A company that sells language courses online wants a small desktop robot for learners to talk with at home. It has a screen for a face, on a head that turns and nods above a body that stands still. Learners are of school age and up, and they practise longer with something that looks at them. The robot must see and hear the learner, speak clearly across a desk, and have one control that works when the screen is dark.

It runs on its own battery. People carry it from room to room in one hand, and sometimes grab it by its sides. They will tap the face, twist the head by hand and put fingers to the neck. None of this may hurt them or break the robot. It travels by parcel, and a scratched face or a dead joint comes back at the seller's cost, so returned robots must open for repair.

The maker moulds plastics and assembles electronics by hand. It has one small lathe and a drill press for second operations, and cannot weld plastics.

| Target or limit | Value |
|---|---|
| Volume | 10,000 a year |
| Price | sells at 299 dollars; at most 130 to make |
| Height, and width facing forward | 280 mm, 180 mm |
| Mass | 1.1 kg |
| Head turn | 90° each way, 90°/s |
| Head nod | 15° each way, 65°/s |
| Use on one charge | 4 h at 4 W |
| Tap anywhere on the screen | 2 N without tipping over |
| Snatched up by one hand | 37 N |
| Openings into the moving neck, any pose | 5 mm |
| Drop in its carton | 0.8 m |
| Charging | 5 V by USB-C; plug moulding 12.35 × 6.5 mm |

**Design reasoning**

**What taps, hands and parcels ask**

I plan for 0.95 kg, a weight of 9.3 N. A 2 N tap at the screen's centre, 153.5 mm up, needs 2 × 153.5 / 9.3 = 33 mm of foot behind the centre of mass. The 37 N snatch is four times the weight. With about 0.42 kg in the head, 0.06 in the neck and 0.47 in the body, some 21 N of it passes the nod joint and 18 N the turning joint. Four hours at 4 W take 16 Wh. Hands will force the head, so each joint must give way before a tooth breaks.

**Decisions**

1. **A 4.3 inch face.** Rim, head sides and ears add 68 mm to the 95 mm picture, for 163 mm in all. A 7 inch picture, 154 mm wide, would make 222 mm. A 5 inch one fits, but raises the screen's centre by about 5 mm, which cuts into a thin tipping margin, and it costs more. Glass, touch layer and display come as one bonded module.

2. **The nod axis lies inside the head,** 135 mm up. Below the head, its gear of 17 mm radius would need 34 mm between the body's top at 97.5 mm and the head's underside, now at 105 mm. That lifts the screen's centre by 26 mm, to 180 mm, where the tap needs 2 × 180 / 9.3 = 39 mm of foot instead of 33, and the toes would have to reach that much further back.

3. **Weight low, feet far back.** The battery lies in the base on an 80 g steel plate (68 × 37.4 × 4 mm). Round rear feet would reach 31.9 mm behind the turning axis and let it tip at 9.3 × 31.9 / 153.5 = 1.9 N. Toes that ended at the body's edge would bring that to 36.8 mm and 2.2 N, with the centre of mass on the axis, but with the head tipped back the screen's top edge would hold only about 1.7 N. So two 3 mm heels of the base carry the toes out to 48 mm, where they show behind the body and the top edge holds 1.7 × 48 / 36.8 = 2.2 N. With the head turned to a side, toes pointing straight back would leave it 41 mm and 1.9 N; splayed by 30°, they give 45 mm and 2.1 N. A heel that takes the whole weight at its tip, 14 mm out, sees 9.3 × 14 / 16.7 = 8 MPa, which is little for ABS.

4. **A hollow turning joint.** A servo on the axis would block the cables, and a slip ring is wasted on half a turn. So the neck is a hollow spindle in two 6803 bearings (17 × 26 × 5 mm), and the motor stands beside it. A tap on the screen's top edge loads the lower bearing with 2 × 94.5 / 15 = 13 N, which is little for it. Bringing the head (0.42 kg at about 50 mm radius) to 90°/s in 0.1 s takes 0.02 N m. The gearmotor's 0.1 N m through 48:16 teeth gives 0.3, and 0.2 after losses.

5. **The same gearmotor nods the head.** It rides in the head and walks round a 56-tooth sector with a 14-tooth pinion. Holding the head at 15°, with its centre taken as 40 mm above the axis and 15 mm ahead of it, takes 0.42 × 9.81 × (0.04 × sin 15° + 0.015 × cos 15°) = 0.1 N m, and a tap on the screen's top edge pushes the other way with up to 0.1. About 0.3 N m is available. The head hangs on two 4 mm steel pins. In a snatch each bends under 10.5 N at 17.5 mm, which is 29 MPa. One motor type for both joints serves the cost limit. The processor reads the motor's current, and is to stop the nod and back it off when that rises against a finger; the software for this isn't in the model yet.

6. **Both joints slip at about 0.4 N m.** Stronger gears would only pass a twist on to the motor's gearbox. Instead a spring holds the yaw gear on six ridges of a ring below it, and the pitch sector's one ridge in a groove of the yoke. The tooth load then stays near 0.4 / 0.0192 = 21 N in yaw and 24 N in pitch. The sector is toothed all round, so a slip never runs the pinion off its end.

7. **A ball in the neck opening.** The head needs a slot to nod over the neck. A shield of 33.5 mm radius, centred on the nod axis, fills it at every angle. It leaves a little over 2 mm at the middle of the slot's ends and up to about 3.8 mm at their corners.

8. **A fixed band to carry it by.** It is PC-ABS, 19 mm wide and 4.5 mm thick. Even as a free beam of 140 mm span it sees 37 × 140 / 4 = 1,295 N mm, or about 27 MPa, roughly half its yield strength. The yaw spring presses with 27 N, more than the 18 N at that joint, so the neck does not lift in its bearings. For a grip on the sides, the speaker boxes have props that pass the squeeze to the chassis.

9. **Two side speakers.** Each 36 mm speaker has a closed box of about 28 cm³ before it goes in. The chest stays free for the button, which wakes the robot when the screen is dark.

10. **Two 18650 cells in parallel,** 3.7 V × 5 Ah = 18.5 Wh. One cell would last 9.25 / 4 = 2.3 h.

11. **The processor sits behind the display,** so that no display or camera ribbon crosses a joint. Only a power and a signal cable run down the spindle. They are tied at both ends, and the length between takes up the twist. An aluminium plate spreads the processor's heat.

**Making 10,000 a year**

- Shells, base, grilles and speaker boxes: moulded ABS, coloured through, with walls of about 1.6 to 3 mm and draft on hidden faces. The slide that forms the base's USB-C opening also clears the tops of its heels, but not the 0.6 mm bevel along their outer sides, which faces away from it. That edge must be left square, which the model doesn't show yet.
- Face rim and light guides: moulded polycarbonate, for a polished face and for diffused light. Polycarbonate scratches easily, so the rim still needs a hard coat, and a film for the parcel.
- Handle, pitch cradle, head frame and gear cover: moulded PC-ABS, for toughness in a drop.
- Chassis, spindle and clutch ring: moulded glass-filled nylon. Bearing seats and spindle are then turned, since moulding alone does not hold a bearing fit.
- Gears: nylon pinions on acetal wheels, moulded.
- Feet and microphone ducts: pressed silicone.
- Pitch pins are cold headed; the steel weight and heat spreader are blanked.
- Grilles, speaker boxes and ear pieces fit both sides, which saves a second set of tools.
- Bought: display module, camera, processor module, gearmotors, bearings, speakers, battery, yaw spring, clips and screws.

**Assembly and service**

1. Build the neck: spindle, sleeve, pins with sector and spring, then cradle, motor and guard.
2. Screw the chassis with its bearings into the body shell. Add the button, then its board from behind.
3. Drop the neck through the bearings. From below add spring, gear, cover with motor, clutch ring and home switch.
4. Fill the base, plug in the leads, close it with four screws and push in the feet.
5. Screw the back shell to the cradle, plug in the face and close the head.

For repair, the feet pull out to free the base screws, which need a long driver. Slack loops let base and face come away before a plug is pulled.

**Check against the brief**

| Target | Verdict |
|---|---|
| 280 × 180 mm | met: 250 high, 163 wide |
| 1.1 kg | met by estimate: 0.95 kg |
| Turn 90°, 90°/s | range met, stops at 95°; 45 rpm / 3 = 90°/s has no margin, to be tested |
| Nod 15°, 65°/s | range met, slot ends at about 18°; 45 rpm / 4 = 67.5°/s, to be tested |
| 4 h at 4 W | 18.5 / 4 = 4.6 h before losses; to be tested |
| 2 N tap | not shown yet: with the head tipped back the top edge holds about 2.2 N, and about 2.1 N with the head turned to a side as well, which is too little margin for an estimate; centre of mass to be worked out from weighed parts, and the tap to be tested; a shortfall asks for longer toes |
| 37 N snatch | band and pins hold by calculation; joints and screws to be tested |
| 5 mm openings | met: about 3.8 mm at most |
| 0.8 m drop | to be tested, once the carton and its padding are designed |
| USB-C | met: recess 13 × 7 mm |
| See, hear, speak | has a camera, two microphones and two 2 W speakers; clear speech across a desk to be tested |
| 130 dollars | not costed, which must be done before release; served by one motor type, shared side pieces and the smaller display |

Trade-offs I accept:

- After a slip the nod joint holds by friction alone, about 0.07 N m, until the motor finds the ridge again, so the head may sag.
- There are 68 screws to drive by hand.

**Stops too hard, closes on fingers, slips late when dry**

These points hold up the release:

- A hand that turns the head past 95° loads the stop directly, not the clutch, so the brief's twist by hand is missed there. The stops on the gear cover, and the clutch ring's lug and key, must take a hard twist by hand; that load has to be worked out and tested, and may ask for thicker ones, which the model doesn't have yet. Past about 18° of nod the neck likewise meets the ends of the head's slot, and the load on neck and shell has to be worked out too.
- The head's underside closes towards the shoulder as it nods. The clutch limits the motor to 0.4 N m and the head's weight adds 0.1, so the squeeze reaches about 0.5 / 0.03 = 17 N at the edge of the slot, and less further out. The squeeze that is left before the motor backs off has to be tested for a child's finger.
- The clutches need grease; dry, the yaw clutch slips only at about 0.8 N m. That puts 0.8 / 3 = 0.27 N m on a gearmotor rated for 0.1. Its maker must say what the gearbox bears; if that is less, the clutch needs gentler ramps.

design.py (build123d, millimetres) builds the pieces and their assembly, and ends with product, the parts list, where each made piece names the folder of its shop programs. Its other words: bodies: what moves as one, the first standing still; joins: how the copies of a body hold; joints: a tree, each at 0 in the pose drawn; stops: copies that meet at the end of a range; couples: gears, screws, belts and cables; followers: pushed along until they touch; cables: drawn only; order: each copy with the way it comes from, and how far; show: about six seconds of the product at work; yearly: how many are made in a year; spec: the ratings, loads, sizes and flows of such a product; drives: what moves each axis. Part 1 of 3:

FILE: design.py
"""A desktop language-learning robot: a display head that turns and nods on a barrel body."""
import math
from bisect import bisect
from functools import cache
from itertools import accumulate

from build123d import *


X, Y, Z = Vector(1, 0, 0), Vector(0, 1, 0), Vector(0, 0, 1)
SIDES = (1, -1)
DRAFT = 0.6
WALL, RIB = 2, 1.2
SEAM_GAP, INLAY_GAP = 0.15, 0.12
CORNER = 3  # of stamped and die-cut pieces
BOSS, PILOT, CLEAR = 4.4, 1.7, 2.5  # for 2.2 screws
BIG_BOSS, BIG_PILOT, BIG_CLEAR = 5.8, 2.3, 3.3  # for 2.9 screws
WELL, WELL_BORE = 9.8, 6.6  # deep screw wells, at their floor


def corners(a, b, middle=0):
    return [(i * a, middle + j * b) for i in SIDES for j in SIDES]


def pair(a, b):
    return [(a, b), (-a, b)]


# ---- Body skin. Guide rows of a smooth curve: height, half width, half depth
BODY_FULL = 5.5
FLOOR_Z, BASE_SEAM, BODY_TOP = 2.6, 23, 95.5
BODY_ROWS = [(BASE_SEAM, 55, 40.2), (31, 56, 41), (48, 57, 41.5), (68, 56, 40.5), (84, 54, 37.5), (92, 48.5, 31), (94.7, 35, 21), (BODY_TOP, 20, 12), (BODY_TOP, 12, 8)]
BASE_ROWS = [BODY_ROWS[0], (18, 54.3, 39.8), (10, 53, 38.8), (4.5, 51, 37.3), (FLOOR_Z, 48.5, 35), (FLOOR_Z, 45, 32)]
TRAY_Z = 4.8  # inside floor of the base
BODY_ROOM = [(22, 53.2, 38.4), (31, 53.1, 38.3), (48, 52.9, 38.1), (68, 52.7, 38), (83, 51.2, 35), (89.2, 46.6, 29.1), (91.6, 34.4, 20.4), (92.4, 20, 12), (92.4, 12, 8)]
BASE_ROOM = [(26, 51.8, 37), (20, 51.7, 36.9), (11, 51, 36.7), (6.2, 49.3, 35.5), (TRAY_Z, 47.5, 34), (TRAY_Z, 44, 31)]
BASE_LIP, LIP = (53, 38.2), 2.5
COLLAR_D, COLLAR_TOP, COLLAR_BORE = 34, 97.5, 29.4
TOWERS = corners(36, 26.5)  # base screws, under the feet
FOOT_D = 11.5
TOE, TOE_TURN, PIP_AT, PIP_D = 18.7, 30, 15, 2.4  # the rear feet reach 48 behind the turning axis, against a tap on the face
HEEL_START, HEEL_T = 6, 3  # the base carries the toes on heels

# ---- Grilles and speakers
GRILLE_X, GRILLE_Z, GRILLE_R, GRILLE_WALL = 57.8, 49, 170, 1.8
GRILLE_HALF, GRILLE_LOW, GRILLE_HIGH, GRILLE_CORNERS = 25.5, 9.5, 76.3, (5, 18)
MESH_D, MESH_PITCH, MESH_BORDER = 1.2, 2.5, 5.5
GRILLE_BOSSES = (12.3, 73.3)  # heights
SPEAKER_D, SPEAKER_FLANGE, SPEAKER_SUNK = 36, 2, 0.6
# Each sealed box holds 26 cm3 of air behind its speaker; its back steps in over the battery
BOX_BACK, BOX_STEP, BOX_FRONT, BOX_RIM, BOX_WALL = 31.2, (34.6, 28.6), 46.5, 49, 1.6
BOX_HALF, BOX_LOW, BOX_HIGH, BOX_CORNERS, BOX_PROPS = 20.3, 15.5, 70.3, (4, 13), 5
BOX_FOOT_Z, BOX_FEET = 8, corners(42.3, 10.5)
BOX_LEAD_Y = -13  # the lead's hole is sealed with the glue that holds the speaker

# ---- Chest button; depths are measured out from the crest of its surround
BUTTON_Y, BUTTON_Z = -45.3, 56.3
BUTTON = Plane((0, BUTTON_Y, BUTTON_Z), X, -Y)
BUTTON_D, BUTTON_CAP_D, INNER_RING_D, DOT_D = 24.5, 22, 6, 3.6
SURROUND = [(13.4, 1), (14.3, 0.86), (15.3, 0.6), (16.5, 0.35), (18, 0.15), (19.6, 0.02), (21.2, -0.12), (22.8, -0.4)]  # radius, and share of its height over the chest
BUTTON_SEAT, BUTTON_BACK, BUTTON_WEB, BUTTON_TRAVEL = -8.3, -9.5, -2.8, 1.3
# The switch stands 5 high when free. It is fitted 0.3 in, closes 1 further on, and its silicone plunger takes the rest
SWITCH_HEIGHT, BUTTON_SCREW, BUTTON_BOSS = 4.7, 17, 5.6
BUTTON_BOARD_Y = BUTTON_Y - BUTTON_BACK + SWITCH_HEIGHT
SHROUD_STRUT, SHROUD_BAR, SHROUD_SCREWS = 9, 3.3, pair(24.5, -28.5)

# ---- Yaw joint
DECK_Z, DECK_EDGE = 76, 41
DECK_SCREWS = pair(27, 0)
BEARING_BORE, BEARING_D, BEARING_W, BEARING_ZS = 17, 26, 5, (72, 87)  # 6803
SHOULDER_Z, SHOULDER_D = BEARING_ZS[1] + BEARING_W, 19.8
SPINDLE_END, SPINDLE_BORE, SPINDLE_CHAMFER, BORE_EDGE = 53, 12, 0.6, 0.8
CLUTCH_SCREWS, KEY_W, KEY_H, KEY_TAPER = [(0, 6.1), (0, -6.1)], 3.6, 5, 5
SEAT_D, SEAT_STOCK = BEARING_D - 0.04, 0.3  # the seats are turned; the mouldings leave this much a side
YAW_MODULE, YAW_TEETH, YAW_PINION_TEETH, SHIFT = 0.8, 48, 16, 0.3
YAW_CENTRES = YAW_MODULE * (YAW_TEETH + YAW_PINION_TEETH) / 2 + 0.1  # opened for the scatter of the mouldings
GEAR_Z, GEAR_W, PINION_W = 64.4, 4.2, 4.6
COVER_Z, COVER_R, COVER_SCREWS = 60.5, 22.6, corners(19, 19)
# The clutch slips at F x (1 / (1 / (12 tan(30 + atan m)) - 2 m / 18) + 9.7 m), where the spring gives F = 31 N at the top of the ramps:
# 0.4 N m greased (friction m = 0.15), 0.33 at m = 0.1, and 0.8 if it runs dry (m = 0.3)
CLUTCH_Z, CLUTCH_D, DETENTS, DETENT, YAW_RAMP = 61.4, 28, 6, 0.8, 30
VANE_Z, VANE_T, VANE_R, VANE_ARC = 55.6, 1.6, 18.5, 100
YAW_STOP, STOP_W, STOP_Z, SKIRT_R, SKIRT_Z = 95, 4, 57.8, 20.5, 52
YAW_SPRING = dict(wire=1.6, outer=21, active_coils=2, free_length=14, fitted_length=8)
YAW_SPRING_Z = BEARING_ZS[0] - YAW_SPRING["fitted_length"]
HOME_SCREWS = [(23.5, 6.5), (23.5, -6.5)]
MOTOR_HOLES, MOTOR_FLAT, PINION_SEAT = 4.5, 2, 3.7  # N20 face: two M1.6 holes 9 apart; the flat of its shaft ends 2 from the face

# ---- Supply, in the base
PACK = (68, 37.4, 19)  # two wrapped 18650 cells
WEIGHT, PACK_PAD = (68, 37.4, 4), (40, 30, 3)
PACK_Z = TRAY_Z + WEIGHT[2]
CLAMP_Z = PACK_Z + PACK[2] + 2
BODY_BOARD_Z, BOARD_TIE_X = CLAMP_Z + 3.4, 12.5
BOARD_POSTS = corners(24, 23.5)
CHARGE_Y, CHARGE_Z, CHARGE_SCREW = 29.2, 9.5, 11.5
USB_Z, USB_MOUTH = 12.3, 37.4

# ---- Neck and pitch joint
NECK_D, NECK_LOW = 32.4, 98.1
PITCH_Z, PITCH_RANGE, YAW_RANGE = 135, 15, 90
SLOT_HALF, SLOT_END, SLOT_CORNER, SLOT_EDGE_Z = 17.5, 25.3, 10, 109.6  # the neck meets the ends of its slot at 18 degrees
SHIELD_R, SHIELD_HALF, SHIELD_TOP, SHIELD_ROOT = 33.5, 16.7, 119, 106  # the ends of the slot pass it at 2.4
YOKE_Z, YOKE_T, SLEEVE_SCREWS = 120, 4, [(0, 12.7), (0, -12.7)]
INNER_LUG, OUTER_LUG, LUG_R = (7.8, 10.6), (12.8, 16), 7.3
PIN_D, PIN_START, PIN_END, PIN_CHAMFER, PIN_SHANK, PIN_COLLAR = 4, 8, 41, 0.4, 6, 9.5
PIN_HOLE, PIN_MOUTH = PIN_D - 0.03, 4.6  # reamed and countersunk; the pin is knurled where it lies in the lugs
CHEEK_X, END_PLAY, BUSH_D, BUSH_LENGTH = 31, 0.15, 7, 5
BUSH_X = CHEEK_X + BUSH_LENGTH
PITCH_MODULE, PITCH_TEETH, PITCH_PINION_TEETH, SECTOR_W = 0.6, 56, 14, 4
SECTOR_OUT, SECTOR_WEB, SECTOR_DISH = 1, 2.2, 27  # the teeth stand outboard of the hub, and so pass the yoke and the shield
PITCH_MOTOR_X = OUTER_LUG[1] + SECTOR_OUT - 3  # the pinion's clip stands clear of the sector when that rides out of its detent
PITCH_MOTOR_Z = PITCH_Z + PITCH_MODULE * (PITCH_TEETH + PITCH_PINION_TEETH) / 2 + 0.2  # the head settles by that 0.2 in its bushes
PITCH_SPRING, PITCH_RAMP = dict(wire=1.1, outer=8.5, active_coils=4, free_length=14, fitted_length=9.5), 45  # greased, it slips at 0.4 N m
GUARD_X, GUARD_Y, GUARD_Z, GUARD_WALL = (-20, 26.5), (-17.6, 20), (143.5, PITCH_MOTOR_Z + 10), 1.5
GUARD_SCREWS, LEAD_EYES, EYE_Z = [(2, 170), (13, 170)], (-17.2, -12.2, -7.2, 22.7), 169
CRADLE_Y, CRADLE_T, CRADLE_MIDDLE = 31, 3, 164
TIE_X, TIE_Z, TIE_SPAN, HARNESS_D = 24, 162, 4.1, 3  # a cable tie for each neck cable
CRADLE_SCREWS, CRADLE_DOWELS = corners(37.5, 11, CRADLE_MIDDLE), pair(24, 131)
DOWEL_HOLE, DOWEL_SLOT = 2.6, 3.2  # one dowel stands in a hole and the other in a slot
ANGLE_X, ANGLE_SCREWS, MAGNET_T = -46.5, [(10.5, 4.5), (10.5, -4.5)], 2.5  # the sensor stands 1.2 clear of its magnet

# ---- Head skin. Guide rows: depth, half width, lowest point, highest point
HEAD_WIDEST, HEAD_FULL = 180, (3.3, 5)
HEAD_SEAM = -31
FACE_ROWS = [(HEAD_SEAM, 70.5, 107, 238.5), (-34, 70.2, 107.5, 238), (-41, 68, 110.5, 234), (-49, 61, 118, 223.5), (-54, 49, 129, 211), (-56.5, 34, 142, 199)]
BACK_ROWS = [FACE_ROWS[0], (-22, 70.4, 105.5, 238.3), (-3, 70.1, 105, 237.8), (22, 69, 105, 236), (44, 65, 107, 234), (57, 58, 114, 229), (63.5, 45, 128, 216), (65, 26, 148, 199), (65, 14, 162, 190)]
FACE_ROOM = [(-28, 66.8, 110.2, 234.8), (-34, 66.7, 110.4, 234.6), (-41, 66, 112.5, 232), (-47.3, 59.5, 119.5, 222), (-52, 48, 130, 210), (-54.2, 34, 142, 198.5)]
BACK_ROOM = [(-32, 68.3, 108.7, 236.3), (-22, 68.1, 108.8, 236), (-3, 67.8, 109.1, 235.5), (22, 66.8, 109.4, 233.7), (43.3, 62.8, 109.8, 231.8), (55.4, 56.3, 115.6, 227.3), (61.3, 44.3, 128.7, 215.3), (62.7, 26, 148, 199), (62.7, 14, 162, 190)]
VENT_AT, VENT = (-32, -12), (14, 4)
HEAD_LIP = (68, 109, 236)
HEAD_SCREWS, HEAD_JOIN = pair(45, 213) + pair(38, 118), -24

# ---- Face. Outlines: half width, lowest point, highest point, widest line, fullness
RIM_OUTLINE = (67.8, 110.3, 204.5, 166.5, (3.75, 3.75))
GLASS_OUTLINE = (60.6, 116.9, 192.9, 166.5, (3.5, 4))
RIM_BACK, GLASS_BACK, GLASS_T, BROW_START = -38.5, -43.8, 1.1, 176
# Rim section: share of the way from its edge to the glass, depth at the cheeks, depth at the brow
RIM_ROWS = [(0, RIM_BACK, RIM_BACK), (0.01, -40.3, -47), (0.02, -42.8, -56), (0.15, -46.3, -58.8), (0.45, -48, -58.5), (0.8, -47.5, -52.5), (0.98, -45.5, -46.5), (1, GLASS_BACK, GLASS_BACK)]
RIM_FLOOR = -42
RIM_ROOM = [(0, -37.5, -37.5), (0.02, -40, -46), (0.05, -42.3, -53.5), (0.2, -44.4, -56), (0.45, -45.5, -55.5), (0.75, -45, -50), (0.95, -43.3, -45), (1, RIM_FLOOR, RIM_FLOOR)]
SENSOR_Z, MIC_X = 187.6, 27
DISPLAY, DISPLAY_CORNER, DISPLAY_Z = (104.7, 60.5, 2.2), 7, 153.5  # 4.3 inch module
FRAME, FRAME_Z, FRAME_Y, FRAME_SCREWS = (128, 71), 162.5, RIM_BACK + WALL, corners(57.5, 19, 156)
BOSS_SEAT, FRAME_SLOT = BOSS + 0.3, 0.3  # the frame's seats and screw holes are slotted by so much, since frame and rim shrink differently
BACKSTOP, BACKSTOP_RIB = (82, 40), 4.6  # ribs that stand 0.5 clear of the display
HEAD_BOARD_Y, MAIN_Z, MAIN_SCREWS = -30.5, 155, corners(44, 22)
MIC_Z, MIC_SCREW, CAMERA_W = 190, 16, 7
MODULE, MODULE_UP, THERMAL_PAD, SPREADER, SPREADER_SCREW = (30, 30, 2.8), 1.5, 2, (54, 34, 1.5), 21
RIBBON_X, RIBBON_Z = -51, 182.6  # slots for the display and camera ribbons

# ---- Ears; depths are measured out from the face of the cap
EAR_AT, EAR_LEAN = (78.4, 7.5, 135.6), 9
EAR_D, EAR_CAP_D, EAR_RING_BACK, EAR_SEAT = 41, 32.4, -3.8, -7.5
EAR_FLOOR, EAR_SCREW, EAR_SCREW_SEAT, EAR_PILOT_DEPTH, EAR_HOLE, EAR_CAP_T = -5.9, 11.5, -3.5, 7, 12, 1.2
EARS = [Plane((s * EAR_AT[0], *EAR_AT[1:]), s * Y, (s * math.cos(math.radians(EAR_LEAN)), 0, -math.sin(math.radians(EAR_LEAN)))) for s in SIDES]

# ---- Handle
HEIGHT, HANDLE_HALF, HANDLE_CENTRE, HANDLE_FULL = 250, 69.8, 198, 3
HANDLE_Y, HANDLE_W, HANDLE_FOOT = 8, 19, 216
HANDLE_T = 4.5  # as thick as a moulding may be
HANDLE_RIB = [(68.8, HANDLE_FOOT), (69.5, 208), (69.8, 200), (69.4, 192), (68.4, 184)]
TONGUE, TONGUE_T, HANDLE_SCREW = (58.8, 65.4, 204), 4, (62.2, 207.5)

# ---- Boards: place of the underside, size and thickness
BOARDS = {
    "Main board": (Plane((0, HEAD_BOARD_Y, MAIN_Z), -X, Y), (96, 52, 1.6)),
    "Microphone board": (Plane((0, HEAD_BOARD_Y, MIC_Z), -X, Y), (64, 12, 1.6)),
    "Angle board": (Plane((ANGLE_X, 0, PITCH_Z), Y, -X), (32, 16, 1.2)),
    "Body board": (Plane.XY.offset(BODY_BOARD_Z), (61, 60, 1.6)),
    "Charge board": (Plane((0, CHARGE_Y, CHARGE_Z), X, Z), (32, 14, 1.2)),
    "Button board": (Plane((0, BUTTON_BOARD_Y + 1.2, BUTTON_Z), X, -Y), (41, 28, 1.2)),
    "Ear board": (Plane.XY.offset(EAR_FLOOR), (34, 34, 1)),
}
ANGLE_BOARD_SHIFT, MOTOR_NOTCH, ANTENNA_PAD, BATTERY_PLUG = 8, (13, 11), (-44, 0), (-13.8, 24)
# Keyed sockets: board, type, place, turn, on the underside
SOCKETS = {
    "head power": ("Main board", "PH3", (-19, 22), 0, False),
    "head signal": ("Main board", "SH8", (17, 22), 0, False),
    "camera": ("Main board", "FPC16", (0, 22.5), 180, False),
    "display": ("Main board", "FPC24", (44, 0), 90, False),
    "microphones": ("Main board", "SH5", (-30.5, 22), 0, False),
    "right ear": ("Main board", "SH2", (-43.5, 13), 0, False),
    "left ear": ("Main board", "SH2", (38, 14.5), 0, False),
    "pitch motor": ("Main board", "SH6", (-34, 11), 0, False),
    "pitch angle": ("Main board", "SH4", (30, 22), 0, False),
    "microphone lead": ("Microphone board", "SH5", (-6, 0), 0, False),
    "angle lead": ("Angle board", "SH4", (19.5, 0), 90, False),
    "neck power": ("Body board", "PH3 side", (25, 0), 270, False),
    "neck signal": ("Body board", "SH8 side", (-25.5, 0), 90, False),
    "charger": ("Body board", "PH4", (15.5, 24), 90, False),
    "battery": ("Body board", "VH3", BATTERY_PLUG, 0, False),
    "right speaker": ("Body board", "PH2", (25.5, BOX_LEAD_Y), 0, False),
    "left speaker": ("Body board", "PH2", (-25.5, -BOX_LEAD_Y), 0, False),
    "yaw motor": ("Body board", "SH6", (14, 13), 0, False),
    "home": ("Body board", "SH4", (24.5, 13), 0, False),
    "button": ("Body board", "SH4", (0, -17.5), 0, False),
    "charge lead": ("Charge board", "PH4", (0, -3.8), 0, False),
    "button lead": ("Button board", "SH4", (0, -8), 0, True),
    "ear lead": ("Ear board", "SH2", (0, 0), 0, True),
}
# Socket with its plug: width, depth, height
SOCKET_SIZES = {"VH3": (11.8, 8.5, 16.5), "PH2": (5.9, 4.5, 8), "PH3": (7.9, 4.5, 8), "PH4": (9.9, 4.5, 8), "PH3 side": (7.9, 9.6, 4.8), "SH2": (4, 2.9, 6.3), "SH4": (6, 2.9, 6.3),
                "SH5": (7, 2.9, 6.3), "SH6": (8, 2.9, 6.3), "SH8": (10, 2.9, 6.3), "SH8 side": (10, 6.3, 2.9), "FPC16": (12.1, 5.6, 2), "FPC24": (16.1, 5.6, 2)}


# ======================================================================== Shapes that many pieces use
def oval(half, low, high, widest, full, count=40):
    """Points round a full oval; fullness (above, below) is 2 for an ellipse and 6 for nearly a square."""
    points = []
    for k in range(count):
        c, s = math.cos(turn := 2 * math.pi * (k + 0.5) / count - math.pi / 2), math.sin(turn)
        n, rise = (full[0], high - widest) if s > 0 else (full[1], widest - low)
        r = (abs(c) ** n + abs(s) ** n) ** (-1 / n)
        points.append((half * r * c, widest + rise * r * s))
    return points


def guided(rows, t):
    """The row at t, 0 to 1, on the cubic B-spline that the rows guide."""
    spans = len(rows) - 3
    knots, k = [0] * 3 + list(range(spans + 1)) + [spans] * 3, min(int(t * spans), spans - 1)
    near = list(rows[k:k + 4])
    for level in (1, 2, 3):
        for j in range(3, level - 1, -1):
            share = (t * spans - knots[k + j]) / (knots[k + j + 4 - level] - knots[k + j])
            near[j] = [a + share * (b - a) for a, b in zip(near[j - 1], near[j])]
    return near[3]


def smooth(rows, count=24, fine=600):
    """Rows at even steps along that curve; a loft through uneven ones bulges."""
    path = [guided(rows, k / fine) for k in range(fine + 1)]
    run = [0, *accumulate(math.dist(a, b) for a, b in zip(path, path[1:]))]
    spots = [(min(bisect(run, s := run[-1] * k / count), fine) - 1, s) for k in range(count + 1)]
    return [guided(rows, min((i + (s - run[i]) / (run[i + 1] - run[i])) / fine, 1)) for i, s in spots]


def ring(points):
    return Wire([Edge.make_spline([Vector(p) for p in points], periodic=True, parameters=list(range(len(points) + 1)))])


def body_loft(rows):
    return Solid.make_loft([ring([(x, y, z) for x, y in oval(a, -b, b, 0, (BODY_FULL, BODY_FULL))]) for z, a, b in rows])


def size_at(rows, z):
    """Half width and half depth of the body's skin or room at a height."""
    path = smooth(rows, 96)
    a, b = next(both for both in zip(path, path[1:]) if both[1][0] > z)
    return [p + (q - p) * (z - a[0]) / (b[0] - a[0]) for p, q in zip(a[1:], b[1:])]


def head_loft(rows):
    return Solid.make_loft([ring([(x, y, z) for x, z in oval(*size, HEAD_WIDEST, HEAD_FULL)]) for y, *size in rows])


def mid_wall(rows, room):
    """Rows half way through a wall; ribs and bosses end there."""
    return smooth([[(a + b) / 2 for a, b in zip(*both)] for both in zip(rows, room)])


def face_ring(outline, y, grow=0):
    half, low, high, widest, full = outline
    points = [(x, y, z) for x, z in oval(half + grow, low - grow, high + grow, widest, full)]
    return ring(points[20:] + points[:20])


def rim_loft(rows, wall=0):
    """The dished rim, whose brow stands further out than its cheeks."""
    edges = [(Vector(a), Vector(b)) for a, b in zip(oval(*RIM_OUTLINE), oval(*GLASS_OUTLINE))]
    rings = []
    for share, cheek, brow in smooth([(10 * share, *depths) for share, *depths in rows], 32):
        points = []
        for outer, inner in edges:
            width = (inner - outer).length
            spot = outer + (inner - outer) * ((wall + share / 10 * (width - 2 * wall)) / width)
            rise = max((outer.Y - BROW_START) / (RIM_OUTLINE[2] - BROW_START), 0) ** 1.8
            points.append((spot.X, cheek + (brow - cheek) * rise, spot.Y))
        rings.append(ring(points))
    return Solid.make_loft(rings)


def slope(length, draft=DRAFT):
    return length * math.tan(math.radians(draft))


def peg(at, way, d, length, draft=0.0):
    """A boss or a core pin of diameter d at its start; it narrows by the draft, or widens if that is negative."""
    plane = Plane(Vector(at), z_dir=way)
    return Solid.make_cone(d / 2, d / 2 - slope(length, draft), length, plane) if draft else Solid.make_cylinder(d / 2, length, plane)


def pilot(at, way, d, length):
    """A cored hole in which a screw forms its thread."""
    return peg(at, way, d + 0.06, length, 0.53)


def block(xs, ys, zs):
    (x0, x1), (y0, y1), (z0, z1) = sorted(xs), sorted(ys), sorted(zs)
    return Solid.make_box(x1 - x0, y1 - y0, z1 - z0, Plane((x0, y0, z0)))


def rib(at, way, across, width, thick, length, draft=DRAFT):
    """A drafted rib, width by thick at its root."""
    plane, less = Plane(Vector(at), across, way), 2 * slope(length, draft)
    return Solid.make_loft([Wire.make_rect(width, thick, plane), Wire.make_rect(width - less, thick - less, plane.offset(length))], ruled=True)


def front(y):
    """The plane at depth y that faces the viewer; sketches on it read x and z."""
    return Plane.XZ.offset(-y)


def turned(points):
    """The solid of revolution about z of a profile of (radius, height)."""
    return Solid.revolve(Face(Wire.make_polygon([(r, 0, z) for r, z in points])), 360, Axis.Z)


def tooth_edges(module, teeth, shift, which):
    """Flanks, tips and roots of involute teeth, 20 degrees, thinned for backlash; tooth 0 points along x."""
    pressure, pitch = math.radians(20), module * teeth / 2
    base, tip, root = pitch * math.cos(pressure), pitch + module * (1 + shift), pitch - module * (1.25 - shift)
    involute = lambda r: math.tan(a := math.acos(min(base / r, 1))) - a
    half = lambda r: (math.pi / 2 + 2 * shift * math.tan(pressure) - 0.09) / teeth + involute(pitch) - involute(r)
    spot = lambda r, a: Vector(r * math.cos(a), r * math.sin(a))
    radii, edges = [root + (tip - root) * k / 5 for k in range(6)], []
    for k in which:
        a, step = 2 * math.pi * k / teeth, 2 * math.pi / teeth
        edges += [Edge.make_three_point_arc(spot(root, a - step / 2), spot(root, a - (step / 2 + half(root)) / 2), spot(root, a - half(root))),
                  Edge.make_spline([spot(r, a - half(r)) for r in radii]),
                  Edge.make_three_point_arc(spot(tip, a - half(tip)), spot(tip, a), spot(tip, a + half(tip))),
                  Edge.make_spline([spot(r, a + half(r)) for r in radii[::-1]]),
                  Edge.make_three_point_arc(spot(root, a + half(root)), spot(root, a + (step / 2 + half(root)) / 2), spot(root, a + step / 2))]
    return edges


def gear_face(module, teeth, shift):
    return Face(Wire(tooth_edges(module, teeth, shift, range(teeth))))


def ridge(at, along, up, length, ramp, grow=0.0):
    """A clutch ridge whose flanks rise at the angle ramp, or the groove that takes it."""
    plane, top = Plane(Vector(at), Vector(up).cross(along), along), 0.4 + grow
    foot = top + (DETENT + 0.3) / math.tan(math.radians(ramp))
    shape = Wire.make_polygon([plane.from_local_coords(p) for p in [(-foot, -0.3), (foot, -0.3), (top, DETENT), (-top, DETENT)]])
    return Solid.extrude(Face(shape), Vector(along) * length)


def yaw_detents(start, length, grow=0.0):
    ways = [X.rotate(Axis.Z, 360 * k / DETENTS) for k in range(DETENTS)]
    return [ridge(way * start + Z * CLUTCH_Z, way, Z, length, YAW_RAMP, grow) for way in ways]


def grille_outline(grow=0.0):
    """Reads y and z. It is widest at the seam of the base, so that both notches have draft."""
    half, low, high = GRILLE_HALF + grow, GRILLE_LOW - grow, GRILLE_HIGH + grow
    right = [(half - slope(BASE_SEAM - low), low), (half, BASE_SEAM), (half - slope(high - BASE_SEAM), high)]
    with BuildSketch() as outline:
        Polygon(*right, *[(-y, z) for y, z in right[::-1]], align=None)
        fillet(outline.vertices().group_by(Axis.Y)[0], GRILLE_CORNERS[0] + grow)
        fillet(outline.vertices().group_by(Axis.Y)[-1], GRILLE_CORNERS[1] + grow)
    return outline.face()


def grille_notches():
    notch = Solid.extrude(Plane.YZ.offset(BOX_FRONT) * grille_outline(SEAM_GAP), X * 60)
    return [notch, notch.rotate(Axis.Z, 180)]


def grille_ball(inset=0.0):
    """The sphere that a grille is cut from."""
    return Solid.make_sphere(GRILLE_R - inset).rotate(Axis.Z, 180).translate((GRILLE_X - GRILLE_R, 0, GRILLE_Z))


def mesh_holes():
    """Staggered holes inside the plain border of a grille."""
    step, rise = MESH_PITCH * math.sqrt(3) / 2, MESH_PITCH / 2
    half, low, high, r = GRILLE_HALF - MESH_BORDER + 1.5, GRILLE_LOW + MESH_BORDER + 0.5, GRILLE_HIGH - MESH_BORDER - 0.5, GRILLE_CORNERS[1] - MESH_BORDER + 1
    spots = [(i * step, low + j * rise) for i in range(-int(half / step), int(half / step) + 1) for j in range(int((high - low) / rise) + 1) if (i + j) % 2 == 0]
    return [(y, z) for y, z in spots if math.hypot(max(abs(y) - half + r, 0), max(z - high + r, 0)) <= r]


# ======================================================================== Body
REAR_FEET = [Pos(x, y) * Rot(0, 0, 90 - math.copysign(TOE_TURN, x)) for x, y in TOWERS if y > 0]


def toe_heel():
    """Backs a rear foot's toe where it stands out behind the base; silicone alone would bend."""
    wires = []
    for z, d in ((FLOOR_Z - 0.02, FOOT_D - 0.4), (FLOOR_Z + HEEL_T - 0.6, FOOT_D - 0.3), (FLOOR_Z + HEEL_T, FOOT_D - 1.5)):
        with BuildSketch() as outline, Locations(((HEEL_START + TOE) / 2, 0)):
            SlotCenterToCenter(TOE - HEEL_START, d)
        wires.append(Plane.XY.offset(z) * outline.face().outer_wire())
    return Solid.make_loft(wires, ruled=True)


def base_wells():
    wells = [peg((x, y, DECK_Z - WALL), -Z, WELL_BORE, DECK_Z, -DRAFT) for x, y in TOWERS]
    wells += [place * peg((PIP_AT, 0, FLOOR_Z + 1.7), -Z, PIP_D + 0.1, 3, -1) for place in REAR_FEET]
    return wells + [peg((x, y, BOX_FOOT_Z - 1.6), -Z, 5, 5, -1) for x, y in BOX_FEET]


def usb_opening():  # at the back
    """For a USB-C receptacle, 8.94 x 3.26, with a recess for the plug's moulding, 12.35 x 6.5."""
    with BuildPart() as opening:
        with BuildSketch(front(USB_MOUTH + 0.2)), Locations((0, USB_Z)):
            SlotOverall(9.4, 3.7)
        extrude(amount=3)
        with BuildSketch(front(USB_MOUTH + 0.2)), Locations((0, USB_Z)):
            RectangleRounded(13, 7, 3)
        extrude(amount=-4)
    return opening.part.solid()


def make_base_tray():
    with BuildPart() as tray:
        add(body_loft(smooth(BASE_ROWS)))
        add(body_loft([(BASE_SEAM - 1, *BASE_LIP), (BASE_SEAM + LIP, *BASE_LIP)]))
        add([place * toe_heel() for place in REAR_FEET])
        add(body_loft(smooth(BASE_ROOM)), mode=Mode.SUBTRACT)
        add(grille_notches(), mode=Mode.SUBTRACT)
        root = TRAY_Z - 0.5
        towers = [peg((x, y, DECK_Z), -Z, WELL, DECK_Z - root, -DRAFT) for x, y in TOWERS]
        speaker_seats = [peg((x, y, BOX_FOOT_Z), -Z, 8, BOX_FOOT_Z - root, -1) for x, y in BOX_FEET]
        posts = [peg((x, y, CLAMP_Z), -Z, BOSS - 0.3, CLAMP_Z - root, -DRAFT) for x, y in BOARD_POSTS]
        posts += [peg((s * CHARGE_SCREW, CHARGE_Y, CHARGE_Z), -Z, BOSS, CHARGE_Z - root, -1) for s in SIDES]
        cradle = [rib((0, s * (PACK[1] / 2 + 0.95), root), Z, X, 52, 1.5, 13) for s in SIDES]
        cradle += [rib((s * (PACK[0] / 2 + 0.95), 0, root), Z, Y, 11, 1.5, BOX_LOW - 0.4 - root) for s in SIDES]
        gussets = [rib((x, math.copysign(PACK[1] / 2 + 2.3, y), root), Z, Y, 3.4, 1.3, 11) for x, y in BOARD_POSTS]
        add(towers + speaker_seats + posts + cradle + gussets)
        add(base_wells() + [usb_opening()], mode=Mode.SUBTRACT)
        holes = [peg((x, y, DECK_Z), -Z, BIG_CLEAR, 3) for x, y in TOWERS] + [peg((x, y, BOX_FOOT_Z), -Z, CLEAR, 3) for x, y in BOX_FEET]
        holes += [pilot((x, y, CLAMP_Z), -Z, PILOT, 9) for x, y in BOARD_POSTS] + [pilot((s * CHARGE_SCREW, CHARGE_Y, CHARGE_Z), -Z, PILOT, 5.9) for s in SIDES]
        add(holes, mode=Mode.SUBTRACT)
    return tray.part


def make_foot():
    """A silicone plug that hides a base screw; a barb round its hollow stem grips the well."""
    stem = WELL_BORE / 2 + slope(DECK_Z - WALL - FLOOR_Z) + 0.1
    with BuildPart() as foot:
        with BuildSketch(Plane.XZ):
            Polygon((0, 0), (FOOT_D / 2 - 0.4, 0), (FOOT_D / 2, 0.6), (FOOT_D / 2, FLOOR_Z), (stem, FLOOR_Z), (stem, 5.4), (stem + 0.2, 5.8), (stem - 0.6, 7.5), (2.2, 7.5), (2, FLOOR_Z), (0, FLOOR_Z), align=None)
        revolve(axis=Axis.Z)
    return foot.part


def make_rear_foot():
    """The same plug, with a toe; a pip keeps the toe pointing back."""
    with BuildPart() as foot:
        with BuildSketch(), Locations((TOE / 2, 0)):
            SlotCenterToCenter(TOE, FOOT_D)
        extrude(amount=FLOOR_Z - 0.02)
        chamfer(foot.edges().group_by(Axis.Z)[0], 0.4)
        add([make_foot() & peg((0, 0, 1), Z, FOOT_D - 1, 10), peg((PIP_AT, 0, FLOOR_Z - 0.5), Z, PIP_D, 1.9)])
    return foot.part


def button_surround():
    """The raised ring round the button; its foot blends into the chest."""
    rings = []
    for r, share in SURROUND:
        spots = [(r * math.sin(turn := 2 * math.pi * k / 16), BUTTON_Z - r * math.cos(turn)) for k in range(16)]
        chest = [-b * (1 - abs(x / a) ** BODY_FULL) ** (1 / BODY_FULL) for x, z in spots for a, b in [size_at(BODY_ROWS, z)]]
        rings.append([(x, y + share * (BUTTON_Y - y), z) for (x, z), y in zip(spots, chest)])
    root = [(1.05 * x, BUTTON_Y - BUTTON_BACK, BUTTON_Z + 1.05 * (z - BUTTON_Z)) for x, _, z in rings[-1]]
    return Solid.make_loft([ring(points) for points in [*rings, root]])


def button_bore():
    return peg(BUTTON.from_local_coords((0, 0, -12)), -Y, BUTTON_D + 0.3, 14, -DRAFT)


def collar_bore():
    return peg((0, 0, 90), Z, COLLAR_BORE + 0.1, COLLAR_TOP - 90, DRAFT)


def make_body_shell():
    """Its wall is about 3 from the collar down, as thick as the bulge that is filled through it, and tapers to the seam. Two ribs seat the button."""
    with BuildPart() as shell:
        add(body_loft(smooth(BODY_ROWS)))
        add(button_surround())
        add(turned([(0, 94), (COLLAR_D / 2 + 0.1, 94), (COLLAR_D / 2, COLLAR_TOP - 0.4), (COLLAR_D / 2 - 0.4, COLLAR_TOP), (0, COLLAR_TOP)]))
        add(body_loft(smooth(BODY_ROOM)), mode=Mode.SUBTRACT)
        top = DECK_Z + WALL
        bosses = [peg((x, y, top), Z, BIG_BOSS, 20, -DRAFT) for x, y in TOWERS] + [peg((x, y, top), Z, BOSS, 20, -DRAFT) for x, y in DECK_SCREWS]
        seat_y = BUTTON_Y - BUTTON_SEAT
        button_seats = [rib((s * 13.5, seat_y - 0.8 - slope(13), BUTTON_Z - 7), Z, X, 1.3, 1.6, 24, -DRAFT) for s in SIDES]
        inside = body_loft(mid_wall(BODY_ROWS, BODY_ROOM))
        add([b & inside for b in bosses + button_seats])
        pilots = [pilot((x, y, top), Z, BIG_PILOT, 9.8) for x, y in TOWERS] + [pilot((x, y, top), Z, PILOT, 10) for x, y in DECK_SCREWS]
        add(grille_notches() + pilots + [button_bore(), collar_bore()], mode=Mode.SUBTRACT)
    return shell.part


def make_grille():
    with BuildPart() as grille:
        extrude(Plane.YZ.offset(BOX_FRONT) * grille_outline(), amount=15, dir=X)
        add(grille_ball(), mode=Mode.INTERSECT)
        add(grille_ball(GRILLE_WALL), mode=Mode.SUBTRACT)
        add([peg((BOX_FRONT, 0, z), X, BOSS - 0.2, 12, -DRAFT) & grille_ball(GRILLE_WALL / 2) for z in GRILLE_BOSSES])
        pilots = [pilot((BOX_FRONT, 0, z), X, PILOT, 9) & grille_ball(GRILLE_WALL + 0.1) for z in GRILLE_BOSSES]
        add(pilots + [peg((BOX_FRONT, y, z), X, MESH_D, 15) for y, z in mesh_holes()], mode=Mode.SUBTRACT)
    return grille.part


def box_pilots():
    return [pilot((x, y, BOX_FOOT_Z), Z, PILOT, 6) for x, y in BOX_FEET[:2]]


def box_prism(start, end, inset=0.0, draft=0.0):
    """The outline of a speaker box, drawn along x from start to end; it narrows by the draft."""
    wires = []
    for x, less in ((start, inset), (end, inset + slope(abs(end - start), draft))):
        with BuildSketch() as outline:
            with Locations((0, (BOX_LOW + BOX_HIGH) / 2)):
                Rectangle(2 * (BOX_HALF - less), BOX_HIGH - BOX_LOW - 2 * less)
            fillet(outline.vertices().group_by(Axis.Y)[0], BOX_CORNERS[0] - less)
            fillet(outline.vertices().group_by(Axis.Y)[-1], BOX_CORNERS[1] - less)
        wires.append(Plane.YZ.offset(x) * outline.face().outer_wire())
    return Solid.make_loft(wires, ruled=True)


def box_step(inset=0.0):
    x, z = BOX_STEP
    return rib((x + inset, 0, z + inset - 30), -X, Y, 60, 60, 10, -1)


def box_room():
    return box_prism(BOX_RIM, BOX_BACK + BOX_WALL, BOX_WALL, DRAFT) - box_step(BOX_WALL)


def make_speaker_box():
    """Stands on two feet; at the top, two props lie between the edge of the chassis and the wall of the shell, and take a hand's grip on the grille."""
    top = DECK_Z + WALL + 0.6
    deck, wall = DECK_EDGE + 0.1, round(size_at(BODY_ROOM, top - 1)[0] - 0.15, 1)
    with BuildPart() as box:
        add([box_prism(BOX_FRONT, BOX_BACK, 0, DRAFT) - box_step(), box_prism(BOX_FRONT, BOX_RIM)])
        with BuildSketch(Plane.YZ.offset(BOX_FRONT)):
            with Locations((0, BOX_HIGH - 1)):
                Rectangle(2 * BOX_PROPS, DECK_Z - BOX_HIGH + 1, align=(Align.CENTER, Align.MIN))
            with Locations((0, BOX_FOOT_Z)):
                Rectangle(26, BOX_LOW - BOX_FOOT_Z + 1, align=(Align.CENTER, Align.MIN))
            with Locations(*[(0, z) for z in GRILLE_BOSSES]):
                Circle(CLEAR / 2, mode=Mode.SUBTRACT)
        extrude(amount=-WALL)
        for x, y in BOX_FEET[:2]:
            add(rib((BOX_FRONT - WALL, y, BOX_FOOT_Z + 4.25), -X, Y, BOSS, 8.5, BOSS))
        with BuildSketch(front(10), mode=Mode.PRIVATE) as prop:
            Polygon((deck, BOX_HIGH - 1), (BOX_RIM - 0.3, BOX_HIGH - 1), (BOX_RIM - 0.3, BOX_HIGH + 0.5), (wall, BOX_HIGH + 3), (wall, top - 1), (wall - 0.8, top), (deck + 0.8, top), (deck, top - 1), align=None)
        profile = Solid.extrude(prop.sketch.face(), -Y * 20)
        add([profile & rib((BOX_FRONT, s * BOX_PROPS, DECK_Z), way, Y, BOX_WALL, 30, 8) for s in SIDES for way in (X, -X)])
        add(box_pilots() + [box_room(), peg((BOX_BACK, BOX_LEAD_Y, GRILLE_Z), X, 2.4, 3)], mode=Mode.SUBTRACT)
    return box.part


def make_speaker_baffle():
    """Closes the box and seats the speaker; its rim backs the grille all round, and leads the sound out through the mesh."""
    face, lip = BOX_RIM + BOX_WALL, BOX_WALL + 0.1
    with BuildPart() as baffle:
        add(box_prism(BOX_RIM, GRILLE_X, 0, DRAFT) & grille_ball(GRILLE_WALL + 0.02))
        add(box_prism(face, GRILLE_X, RIB + 0.1, -DRAFT), mode=Mode.SUBTRACT)
        add(box_prism(BOX_RIM, BOX_RIM - RIB, lip, 3) - box_prism(BOX_RIM, BOX_RIM - RIB, lip + RIB))
        add([peg((face - SPEAKER_SUNK, 0, GRILLE_Z), X, SPEAKER_D + 0.2, SPEAKER_SUNK, -15), peg((BOX_RIM, 0, GRILLE_Z), X, SPEAKER_D - 2.6, BOX_WALL)], mode=Mode.SUBTRACT)
    return baffle.part


def make_base_weight():
    """Keeps the robot upright when its face is tapped. It lies with its burr down, away from the cells."""
    with BuildPart() as weight:
        with BuildSketch():
            RectangleRounded(*WEIGHT[:2], CORNER)
        extrude(amount=WEIGHT[2])
    return weight.part


def make_battery_pad():
    with BuildPart() as pad:
        with BuildSketch():
            RectangleRounded(*PACK_PAD[:2], CORNER)
        extrude(amount=PACK_PAD[2])
    return pad.part


def make_battery_clamp():
    x, y = BOARD_POSTS[0]
    with BuildPart() as clamp:
        with BuildSketch(Plane.XY.offset(CLAMP_Z)):
            RectangleRounded(2 * x + 6, 2 * y + 6, 3)
            with Locations((0, y), (0, -y)):
                RectangleRounded(2 * x - 8, 14, 3, mode=Mode.SUBTRACT)
        extrude(amount=1.6)
        add([peg((*p, CLAMP_Z), Z, 5.3, BODY_BOARD_Z - CLAMP_Z, 1) for p in BOARD_POSTS])
        add([peg((*p, BODY_BOARD_Z), -Z, CLEAR + 0.1, BODY_BOARD_Z - CLAMP_Z, 1) for p in BOARD_POSTS], mode=Mode.SUBTRACT)
    return clamp.part


# ======================================================================== Chest button
def make_button_lens():
    """The light guide: its two rims are the lit rings, and its stem presses the switch."""
    outer, cap, inner, dot, under = BUTTON_D / 2, BUTTON_CAP_D / 2, INNER_RING_D / 2, DOT_D / 2, BUTTON_WEB - 1.4
    with BuildPart() as lens:
        with BuildSketch(Plane.XZ):
            Polygon((0, BUTTON_WEB), (dot, BUTTON_WEB), (dot, -1.2), (inner, -1.2), (inner, BUTTON_WEB), (cap, BUTTON_WEB), (cap, -0.1), (outer - 0.1, -0.1), (outer, BUTTON_SEAT),
                    (outer + 2, BUTTON_SEAT), (outer + 2, BUTTON_BACK), (cap - 0.2, BUTTON_BACK), (cap - 0.3, under), (1.6, under), (1.5, BUTTON_BACK), (0, BUTTON_BACK), align=None)
        revolve(axis=Axis.Z)
    return lens.part


def make_button_cap():
    outer, inner, back = BUTTON_CAP_D / 2 - INLAY_GAP, INNER_RING_D / 2 + 0.05, BUTTON_WEB + 0.05
    with BuildPart() as cap:
        with BuildSketch(Plane.XZ):
            with BuildLine():
                Polyline((inner, -1.2), (inner, back), (outer, back), (outer, -0.1))
                ThreePointArc((outer, -0.1), (7, -0.85), (inner, -1.2))
            make_face()
        revolve(axis=Axis.Z)
    return cap.part


def make_button_dot():
    with BuildPart() as dot:
        with BuildSketch(Plane.XY.offset(BUTTON_WEB + 0.05)):
            Circle(DOT_D / 2 - INLAY_GAP)
        extrude(amount=1.6)
        fillet(dot.edges().sort_by(Axis.Z)[-1], 0.3)
    return dot.part


def shroud_holes():
    return [peg((x, y, DECK_Z), -Z, CLEAR, WALL) for x, y in SHROUD_SCREWS]


def make_light_shroud():
    """Hangs from the chassis, carries the button board and stops the button. It comes onto the button from behind, along the switch's stroke."""
    face = BUTTON_Y - BUTTON_BACK + BUTTON_TRAVEL
    deep, bar = BUTTON_BOARD_Y - face, DECK_Z - WALL / 2
    with BuildPart() as shroud:
        add(peg((0, BUTTON_BOARD_Y, BUTTON_Z), -Y, 29, deep, 1))
        for s in SIDES:
            add([peg((s * BUTTON_SCREW, BUTTON_BOARD_Y, BUTTON_Z), -Y, BOSS, BUTTON_BOSS, 1), rib((s * 14.6, BUTTON_BOARD_Y, BUTTON_Z), -Y, X, 3, 1.6, deep)])
            add(rib((s * SHROUD_STRUT, BUTTON_BOARD_Y, (bar + BUTTON_Z + 8) / 2), -Y, X, 2.4, bar - BUTTON_Z - 8, SHROUD_BAR))
        add(rib((0, BUTTON_BOARD_Y, bar), -Y, X, 2 * SHROUD_SCREWS[0][0] + 6, WALL, SHROUD_BAR))
        add([rib((x, BUTTON_BOARD_Y, bar), Y, X, 6, WALL, y + 2.8 - BUTTON_BOARD_Y) for x, y in SHROUD_SCREWS])
        holes = [pilot((s * BUTTON_SCREW, BUTTON_BOARD_Y, BUTTON_Z), -Y, PILOT, BUTTON_BOSS) for s in SIDES]
        add(holes + shroud_holes() + [peg((0, BUTTON_BOARD_Y, BUTTON_Z), -Y, 25, deep, -1)], mode=Mode.SUBTRACT)
    return shroud.part


# ======================================================================== Yaw joint
def chassis_bore(stock):
    mouth, seat, shoulder, (low, high) = SEAT_D / 2 + 0.4, SEAT_D / 2 - stock, SEAT_D / 2 - 1.1, BEARING_ZS
    return turned([(0, low), (mouth, low), (seat, low + 0.4 + stock), (seat, low + BEARING_W), (shoulder, low + BEARING_W), (shoulder + 0.15, high), (seat, high),
                   (seat, SHOULDER_Z - 2 * stock), (mouth, SHOULDER_Z + 0.8), (mouth, 95), (0, 95)])


def make_chassis(stock=0.0):
    top, tower_y = DECK_Z + WALL, TOWERS[0][1]
    gusset = rib((21, 0, top), Z, X, 16, RIB + 0.2, 11) & turned([(14, top), (28, top), (28, top + 1), (15.5, top + 10), (14, top + 10)])
    with BuildPart() as chassis:
        with BuildSketch(Plane.XY.offset(DECK_Z)):
            RectangleRounded(2 * DECK_EDGE, 2 * tower_y + 10, 5)
            RectangleRounded(30, 2 * (SHROUD_BAR - BUTTON_BOARD_Y), 2.5)
            with Locations(*TOWERS):
                Circle(BIG_CLEAR / 2, mode=Mode.SUBTRACT)
            with Locations(*DECK_SCREWS):
                Circle(CLEAR / 2, mode=Mode.SUBTRACT)
        extrude(amount=WALL)
        # The bearing tube pilots in the collar of the shell
        spigot = COLLAR_BORE / 2 - 0.1
        add(turned([(0, BEARING_ZS[0]), (15.1, BEARING_ZS[0]), (15.2, DECK_Z), (15.3, top), (15.1, SHOULDER_Z - 0.3), (spigot, SHOULDER_Z - 0.3), (spigot, 94.3), (spigot - 0.2, 94.6), (0, 94.6)]))
        for angle in range(30, 360, 60):
            add(gusset.rotate(Axis.Z, angle))
        add([peg((x, y, COVER_Z + WALL), Z, BOSS, DECK_Z - COVER_Z - WALL, -DRAFT) for x, y in COVER_SCREWS])
        add([peg((x, y, top), Z, BOSS + 0.1, 3.5, 1) for x, y in SHROUD_SCREWS])
        add([pilot((x, y, top + 3.5), -Z, PILOT, 6) for x, y in SHROUD_SCREWS], mode=Mode.SUBTRACT)
        add([chassis_bore(stock)] + [pilot((x, y, COVER_Z + WALL), Z, PILOT, DECK_Z - COVER_Z - WALL) for x, y in COVER_SCREWS], mode=Mode.SUBTRACT)
    return chassis.part


def hub_recess(motor):
    """Room in a motor plate for the hub of the pinion."""
    return motor * peg((0, 0, WALL - 0.5), Z, 5.7, 1)


def make_gear_cover():
    floor, high = COVER_Z + WALL, DECK_Z - COVER_Z - WALL
    with BuildPart() as cover:
        with BuildSketch(Plane.XY.offset(COVER_Z)):
            Circle(COVER_R)
            with Locations((0, YAW_CENTRES)):
                Circle(9.6)
            for x, y in COVER_SCREWS + HOME_SCREWS:
                with Locations((0.9 * x, 0.9 * y)):
                    SlotCenterToCenter(0.2 * math.hypot(x, y), 6.4, rotation=math.degrees(math.atan2(y, x)))
            with Locations((23, 0)):
                Rectangle(7, 13)
            with Locations(*pair(12.3, BUTTON_BOARD_Y + BOARDS["Button board"][1][2] + 0.2)):  # these back the button board against a hard press
                Rectangle(4, 14, align=(Align.CENTER, Align.MIN))
        extrude(amount=WALL)
        add([peg((0, 0, floor), Z, 2 * COVER_R - 0.2, high, 1), peg((0, YAW_CENTRES, floor), Z, 19, high, 1)])
        add([peg((x, y, floor), Z, BOSS, 3.5, 1) for x, y in HOME_SCREWS])
        add([peg((0, 0, floor), Z, 2 * COVER_R - 3.6, high, -1), peg((0, YAW_CENTRES, floor), Z, 15.8, high, -1)], mode=Mode.SUBTRACT)
        # A skirt that keeps leads off the vane, stops for the clutch ring's lug, and cheeks that clock the motor
        skirt = peg((0, 0, COVER_Z), -Z, 2 * SKIRT_R, COVER_Z - SKIRT_Z, 1) - peg((0, 0, COVER_Z), -Z, 2 * SKIRT_R - 2.8, COVER_Z - SKIRT_Z, -1)
        add(skirt - rib((SKIRT_R, 0, COVER_Z), -Z, X, 10, 11, COVER_Z - SKIRT_Z, -1))
        for s in SIDES:
            add(rib((-17.5, -s * STOP_W, COVER_Z), -Z, X, 3.6, STOP_W, COVER_Z - STOP_Z).rotate(Axis.Z, s * YAW_STOP))
            add(rib((s * 6.85, YAW_CENTRES, COVER_Z), -Z, X, 1.4, 8, 2.5, 1))
        holes = [((0, 0), CLUTCH_D + 1.2), ((0, YAW_CENTRES), 4.1), *[(p, 1.8) for p in pair(MOTOR_HOLES, YAW_CENTRES)], *[(p, CLEAR) for p in COVER_SCREWS]]
        add([peg((*p, COVER_Z), Z, d, WALL) for p, d in holes] + [pilot((*p, floor + 3.5), -Z, PILOT, 6) for p in HOME_SCREWS] + [hub_recess(YAW_MOTOR)], mode=Mode.SUBTRACT)
    return cover.part

def gear_hollow():
    """The yaw gear's bore, the seat of the spring, and the dish over its web."""
    bore, pocket, web, top = BEARING_BORE / 2 + 0.1, YAW_SPRING["outer"] / 2 + 0.2, GEAR_Z + 2.4, GEAR_Z + GEAR_W
    return turned([(0, CLUTCH_Z), (bore, CLUTCH_Z), (bore, YAW_SPRING_Z - 0.4), (bore + 0.4, YAW_SPRING_Z), (pocket, YAW_SPRING_Z), (pocket + 0.05, YAW_SPRING_Z + 0.8),
                   (pocket + 2, web), (15.7, web), (15.8, top), (0, top)])


def make_yaw_gear():
    """Turns and slides freely on the spindle. The spring holds it down on the clutch ring's ridges, and it lifts off them under an overload."""
    with BuildPart() as gear:
        extrude(Plane.XY.offset(GEAR_Z) * gear_face(YAW_MODULE, YAW_TEETH, -SHIFT), amount=GEAR_W, dir=Z)
        add(peg((0, 0, GEAR_Z), -Z, CLUTCH_D - 0.2, GEAR_Z - CLUTCH_Z, 1))
        add(yaw_detents(9.9, 4.6, 0.02) + [gear_hollow()], mode=Mode.SUBTRACT)
    return gear.part


def taper_key(outer, high):
    """The wedge of the clutch ring, or its slot in the end of the spindle."""
    top = KEY_W / 2 - slope(high, KEY_TAPER)
    shape = Wire.make_polygon([(SPINDLE_BORE / 2 - 0.3, y, SPINDLE_END + z) for y, z in ((-KEY_W / 2, 0), (KEY_W / 2, 0), (top, high), (-top, high))])
    return Solid.extrude(Face(shape), X * (outer - SPINDLE_BORE / 2 + 0.3))


def clutch_socket():
    r = BEARING_BORE / 2 + 0.05
    return turned([(0, SPINDLE_END), (r, SPINDLE_END), (r + 0.08, CLUTCH_Z - 0.5), (r + 0.6, CLUTCH_Z), (0, CLUTCH_Z)])


def make_clutch_ring():
    """Caps the spindle; its two screws draw up the spring and wedge its key tight, so that it neither slides nor has play.

    Its vane covers the home switch through one half of the turn: the switch tells left from right, and the vane's edge is the centre."""
    outer, seat, floor = CLUTCH_D / 2, CLUTCH_Z - WALL, SPINDLE_END - WALL
    with BuildPart() as clutch:
        with BuildSketch(Plane.XZ):
            Polygon((0, floor), (10.2, floor), (10.35, seat), (12.3, seat), (12.4, VANE_Z), (outer, VANE_Z), (outer - 0.1, CLUTCH_Z), (0, CLUTCH_Z), align=None)
        revolve(axis=Axis.Z)
        with BuildSketch(Plane.XZ), Locations((outer - 1, VANE_Z)):
            Rectangle(VANE_R - outer + 1, VANE_T, align=Align.MIN)
        revolve(axis=Axis((0, 0, 0), -Z), revolution_arc=VANE_ARC)
        add(rib((0.5 - (outer + VANE_R) / 2, 0, VANE_Z), Z, X, VANE_R - outer + 1, STOP_W, COVER_Z - 0.4 - VANE_Z))
        add(yaw_detents(10.3, 3.3))
        add(clutch_socket(), mode=Mode.SUBTRACT)
        with BuildSketch(Plane.XY.offset(floor)) as way:
            Circle(SPINDLE_BORE / 2 - 0.35)
            with Locations(*CLUTCH_SCREWS):
                Circle(BOSS / 2 + 0.1, mode=Mode.SUBTRACT)
            fillet(way.vertices(), 1)
        extrude(amount=WALL, mode=Mode.SUBTRACT)
        fillet(clutch.faces().sort_by(Axis.Z)[0].inner_wires()[0].edges(), BORE_EDGE - 0.2)
        add(taper_key(BEARING_BORE / 2 + 0.5, KEY_H))
        add([peg((x, y, floor), Z, CLEAR, WALL) for x, y in CLUTCH_SCREWS], mode=Mode.SUBTRACT)
    return clutch.part


PINION_HUB = PINION_SEAT - MOTOR_FLAT


def pinion(module, teeth):
    """The flat drives it. Its hub stops on the end of the flat, and a push-on clip keeps it there."""
    with BuildPart() as gear:
        extrude(gear_face(module, teeth, SHIFT), amount=PINION_W, dir=Z)
        add(peg((0, 0, 0), -Z, 5.3, PINION_HUB))
        with BuildSketch():  # grips the N20's 3 mm shaft and its flat at 2.5
            Circle(1.47)
            with Locations((0, 2.98)):
                Rectangle(4, 4, mode=Mode.SUBTRACT)
        extrude(amount=PINION_W, both=True, mode=Mode.SUBTRACT)
        add(peg((0, 0, -PINION_HUB), Z, 3.5, 0.6, 30) & block((-2, 2), (-2, 0.9), (-3, 0)), mode=Mode.SUBTRACT)  # lead-in
    return gear.part


def make_yaw_pinion():
    return pinion(YAW_MODULE, YAW_PINION_TEETH)


def make_pitch_pinion():
    return pinion(PITCH_MODULE, PITCH_PINION_TEETH)


def coil(spring):
    with BuildPart() as tube:
        with BuildSketch():
            Circle(spring["outer"] / 2)
            Circle(spring["outer"] / 2 - spring["wire"], mode=Mode.SUBTRACT)
        extrude(amount=spring["fitted_length"])
    return tube.part


def make_yaw_spring():
    return coil(YAW_SPRING)


def make_pitch_spring():
    return coil(PITCH_SPRING)


# ======================================================================== Neck and pitch joint
def spindle_bore():
    """The way for the neck cables, rounded at the top; the bosses for the clutch ring's screws stand in its lower end."""
    r, top = SPINDLE_BORE / 2, YOKE_Z + YOKE_T
    wide = r + slope(top - SPINDLE_END, 0.52)
    with BuildPart() as bore:
        with BuildSketch(Plane.XZ):
            with BuildLine():
                Polyline((wide + BORE_EDGE, top), (0, top), (0, SPINDLE_END), (r, SPINDLE_END), (wide, top - BORE_EDGE))
                RadiusArc((wide, top - BORE_EDGE), (wide + BORE_EDGE, top), BORE_EDGE)
            make_face()
        revolve(axis=Axis.Z)
        add([peg((x, y, SPINDLE_END), Z, BOSS, 10.5, DRAFT) for x, y in CLUTCH_SCREWS], mode=Mode.SUBTRACT)
    return bore.part.solid()


def spindle_end_holes():
    return [pilot((x, y, SPINDLE_END), Z, PILOT, 9) for x, y in CLUTCH_SCREWS] + [taper_key(BEARING_BORE / 2 + 1, KEY_H + 0.5)]


def spindle_moulding():
    """The hollow yaw shaft with the yoke of the pitch joint."""
    r, shoulder, top = BEARING_BORE / 2 + SEAT_STOCK, SHOULDER_D / 2, YOKE_Z + YOKE_T
    with BuildPart() as spindle:
        with BuildSketch(Plane.XZ):
            Polygon((0, SPINDLE_END), (r, SPINDLE_END), (r, SHOULDER_Z), (shoulder, SHOULDER_Z), (shoulder, SHOULDER_Z + 2.5),
                    (8.8, SHOULDER_Z + 4), (8.8, 107), (shoulder - 0.15, 109), (shoulder, YOKE_Z), (0, YOKE_Z), align=None)
        revolve(axis=Axis.Z)
        with BuildSketch(Plane.XY.offset(YOKE_Z)):
            RectangleRounded(2 * OUTER_LUG[1] + 1, 2 * LUG_R + 1, 1)
            Circle(10.3)
        extrude(amount=YOKE_T)
        with BuildSketch(Plane.XY.offset(YOKE_Z)):
            SlotCenterToCenter(2 * SLEEVE_SCREWS[0][1], 6.4, rotation=90)
            with Locations(*SLEEVE_SCREWS):
                Circle(CLEAR / 2, mode=Mode.SUBTRACT)
        extrude(amount=WALL)
        with BuildSketch(Plane.YZ.offset(-40), mode=Mode.PRIVATE) as lug:
            with BuildLine():
                Polyline((LUG_R - 0.2, PITCH_Z), (LUG_R, top), (-LUG_R, top), (0.2 - LUG_R, PITCH_Z))
                ThreePointArc((0.2 - LUG_R, PITCH_Z), (0, PITCH_Z + LUG_R - 0.3), (LUG_R - 0.2, PITCH_Z))
            make_face()
        profile = Solid.extrude(lug.sketch.face(), X * 80)
        for s in SIDES:
            for x0, x1 in (INNER_LUG, OUTER_LUG):
                add(profile & rib((s * (x0 + x1) / 2, 0, top), Z, X, x1 - x0 + 2 * slope(PITCH_Z - top, 0.52), 20, 20, 0.52))
        groove = ridge((OUTER_LUG[1], 0, PITCH_Z - LUG_R - 0.5), Z, -X, 2 * LUG_R + 2, PITCH_RAMP, 0.03)
        add([spindle_bore(), groove, *spindle_end_holes()], mode=Mode.SUBTRACT)
    return spindle.part


def make_spindle():
    r, outside = BEARING_BORE / 2, SHOULDER_D / 2 + 1
    with BuildPart() as spindle:
        add(spindle_moulding())
        with BuildSketch(Plane.XZ):  # what the lathe takes
            Polygon((r - SPINDLE_CHAMFER, SPINDLE_END), (outside, SPINDLE_END), (outside, SHOULDER_Z), (r, SHOULDER_Z), (r, SPINDLE_END + SPINDLE_CHAMFER), align=None)
        revolve(axis=Axis.Z, mode=Mode.SUBTRACT)
        add(peg((-BUSH_X, 0, PITCH_Z), X, PIN_HOLE, 2 * BUSH_X), mode=Mode.SUBTRACT)
        add([peg((s * (OUTER_LUG[1] + 0.2), 0, PITCH_Z), -s * X, PIN_MOUTH + 0.4, 1, 45) for s in SIDES], mode=Mode.SUBTRACT)
    return spindle.part


def shield(inset=0.0):
    """A slice of a ball about the pitch axis, as wide as the neck."""
    ball = Solid.make_sphere(SHIELD_R - inset).translate((0, 0, PITCH_Z))
    return ball & rib((0, 0, SHIELD_TOP), -Z, X, 2 * (SHIELD_HALF - inset), 80, 20)
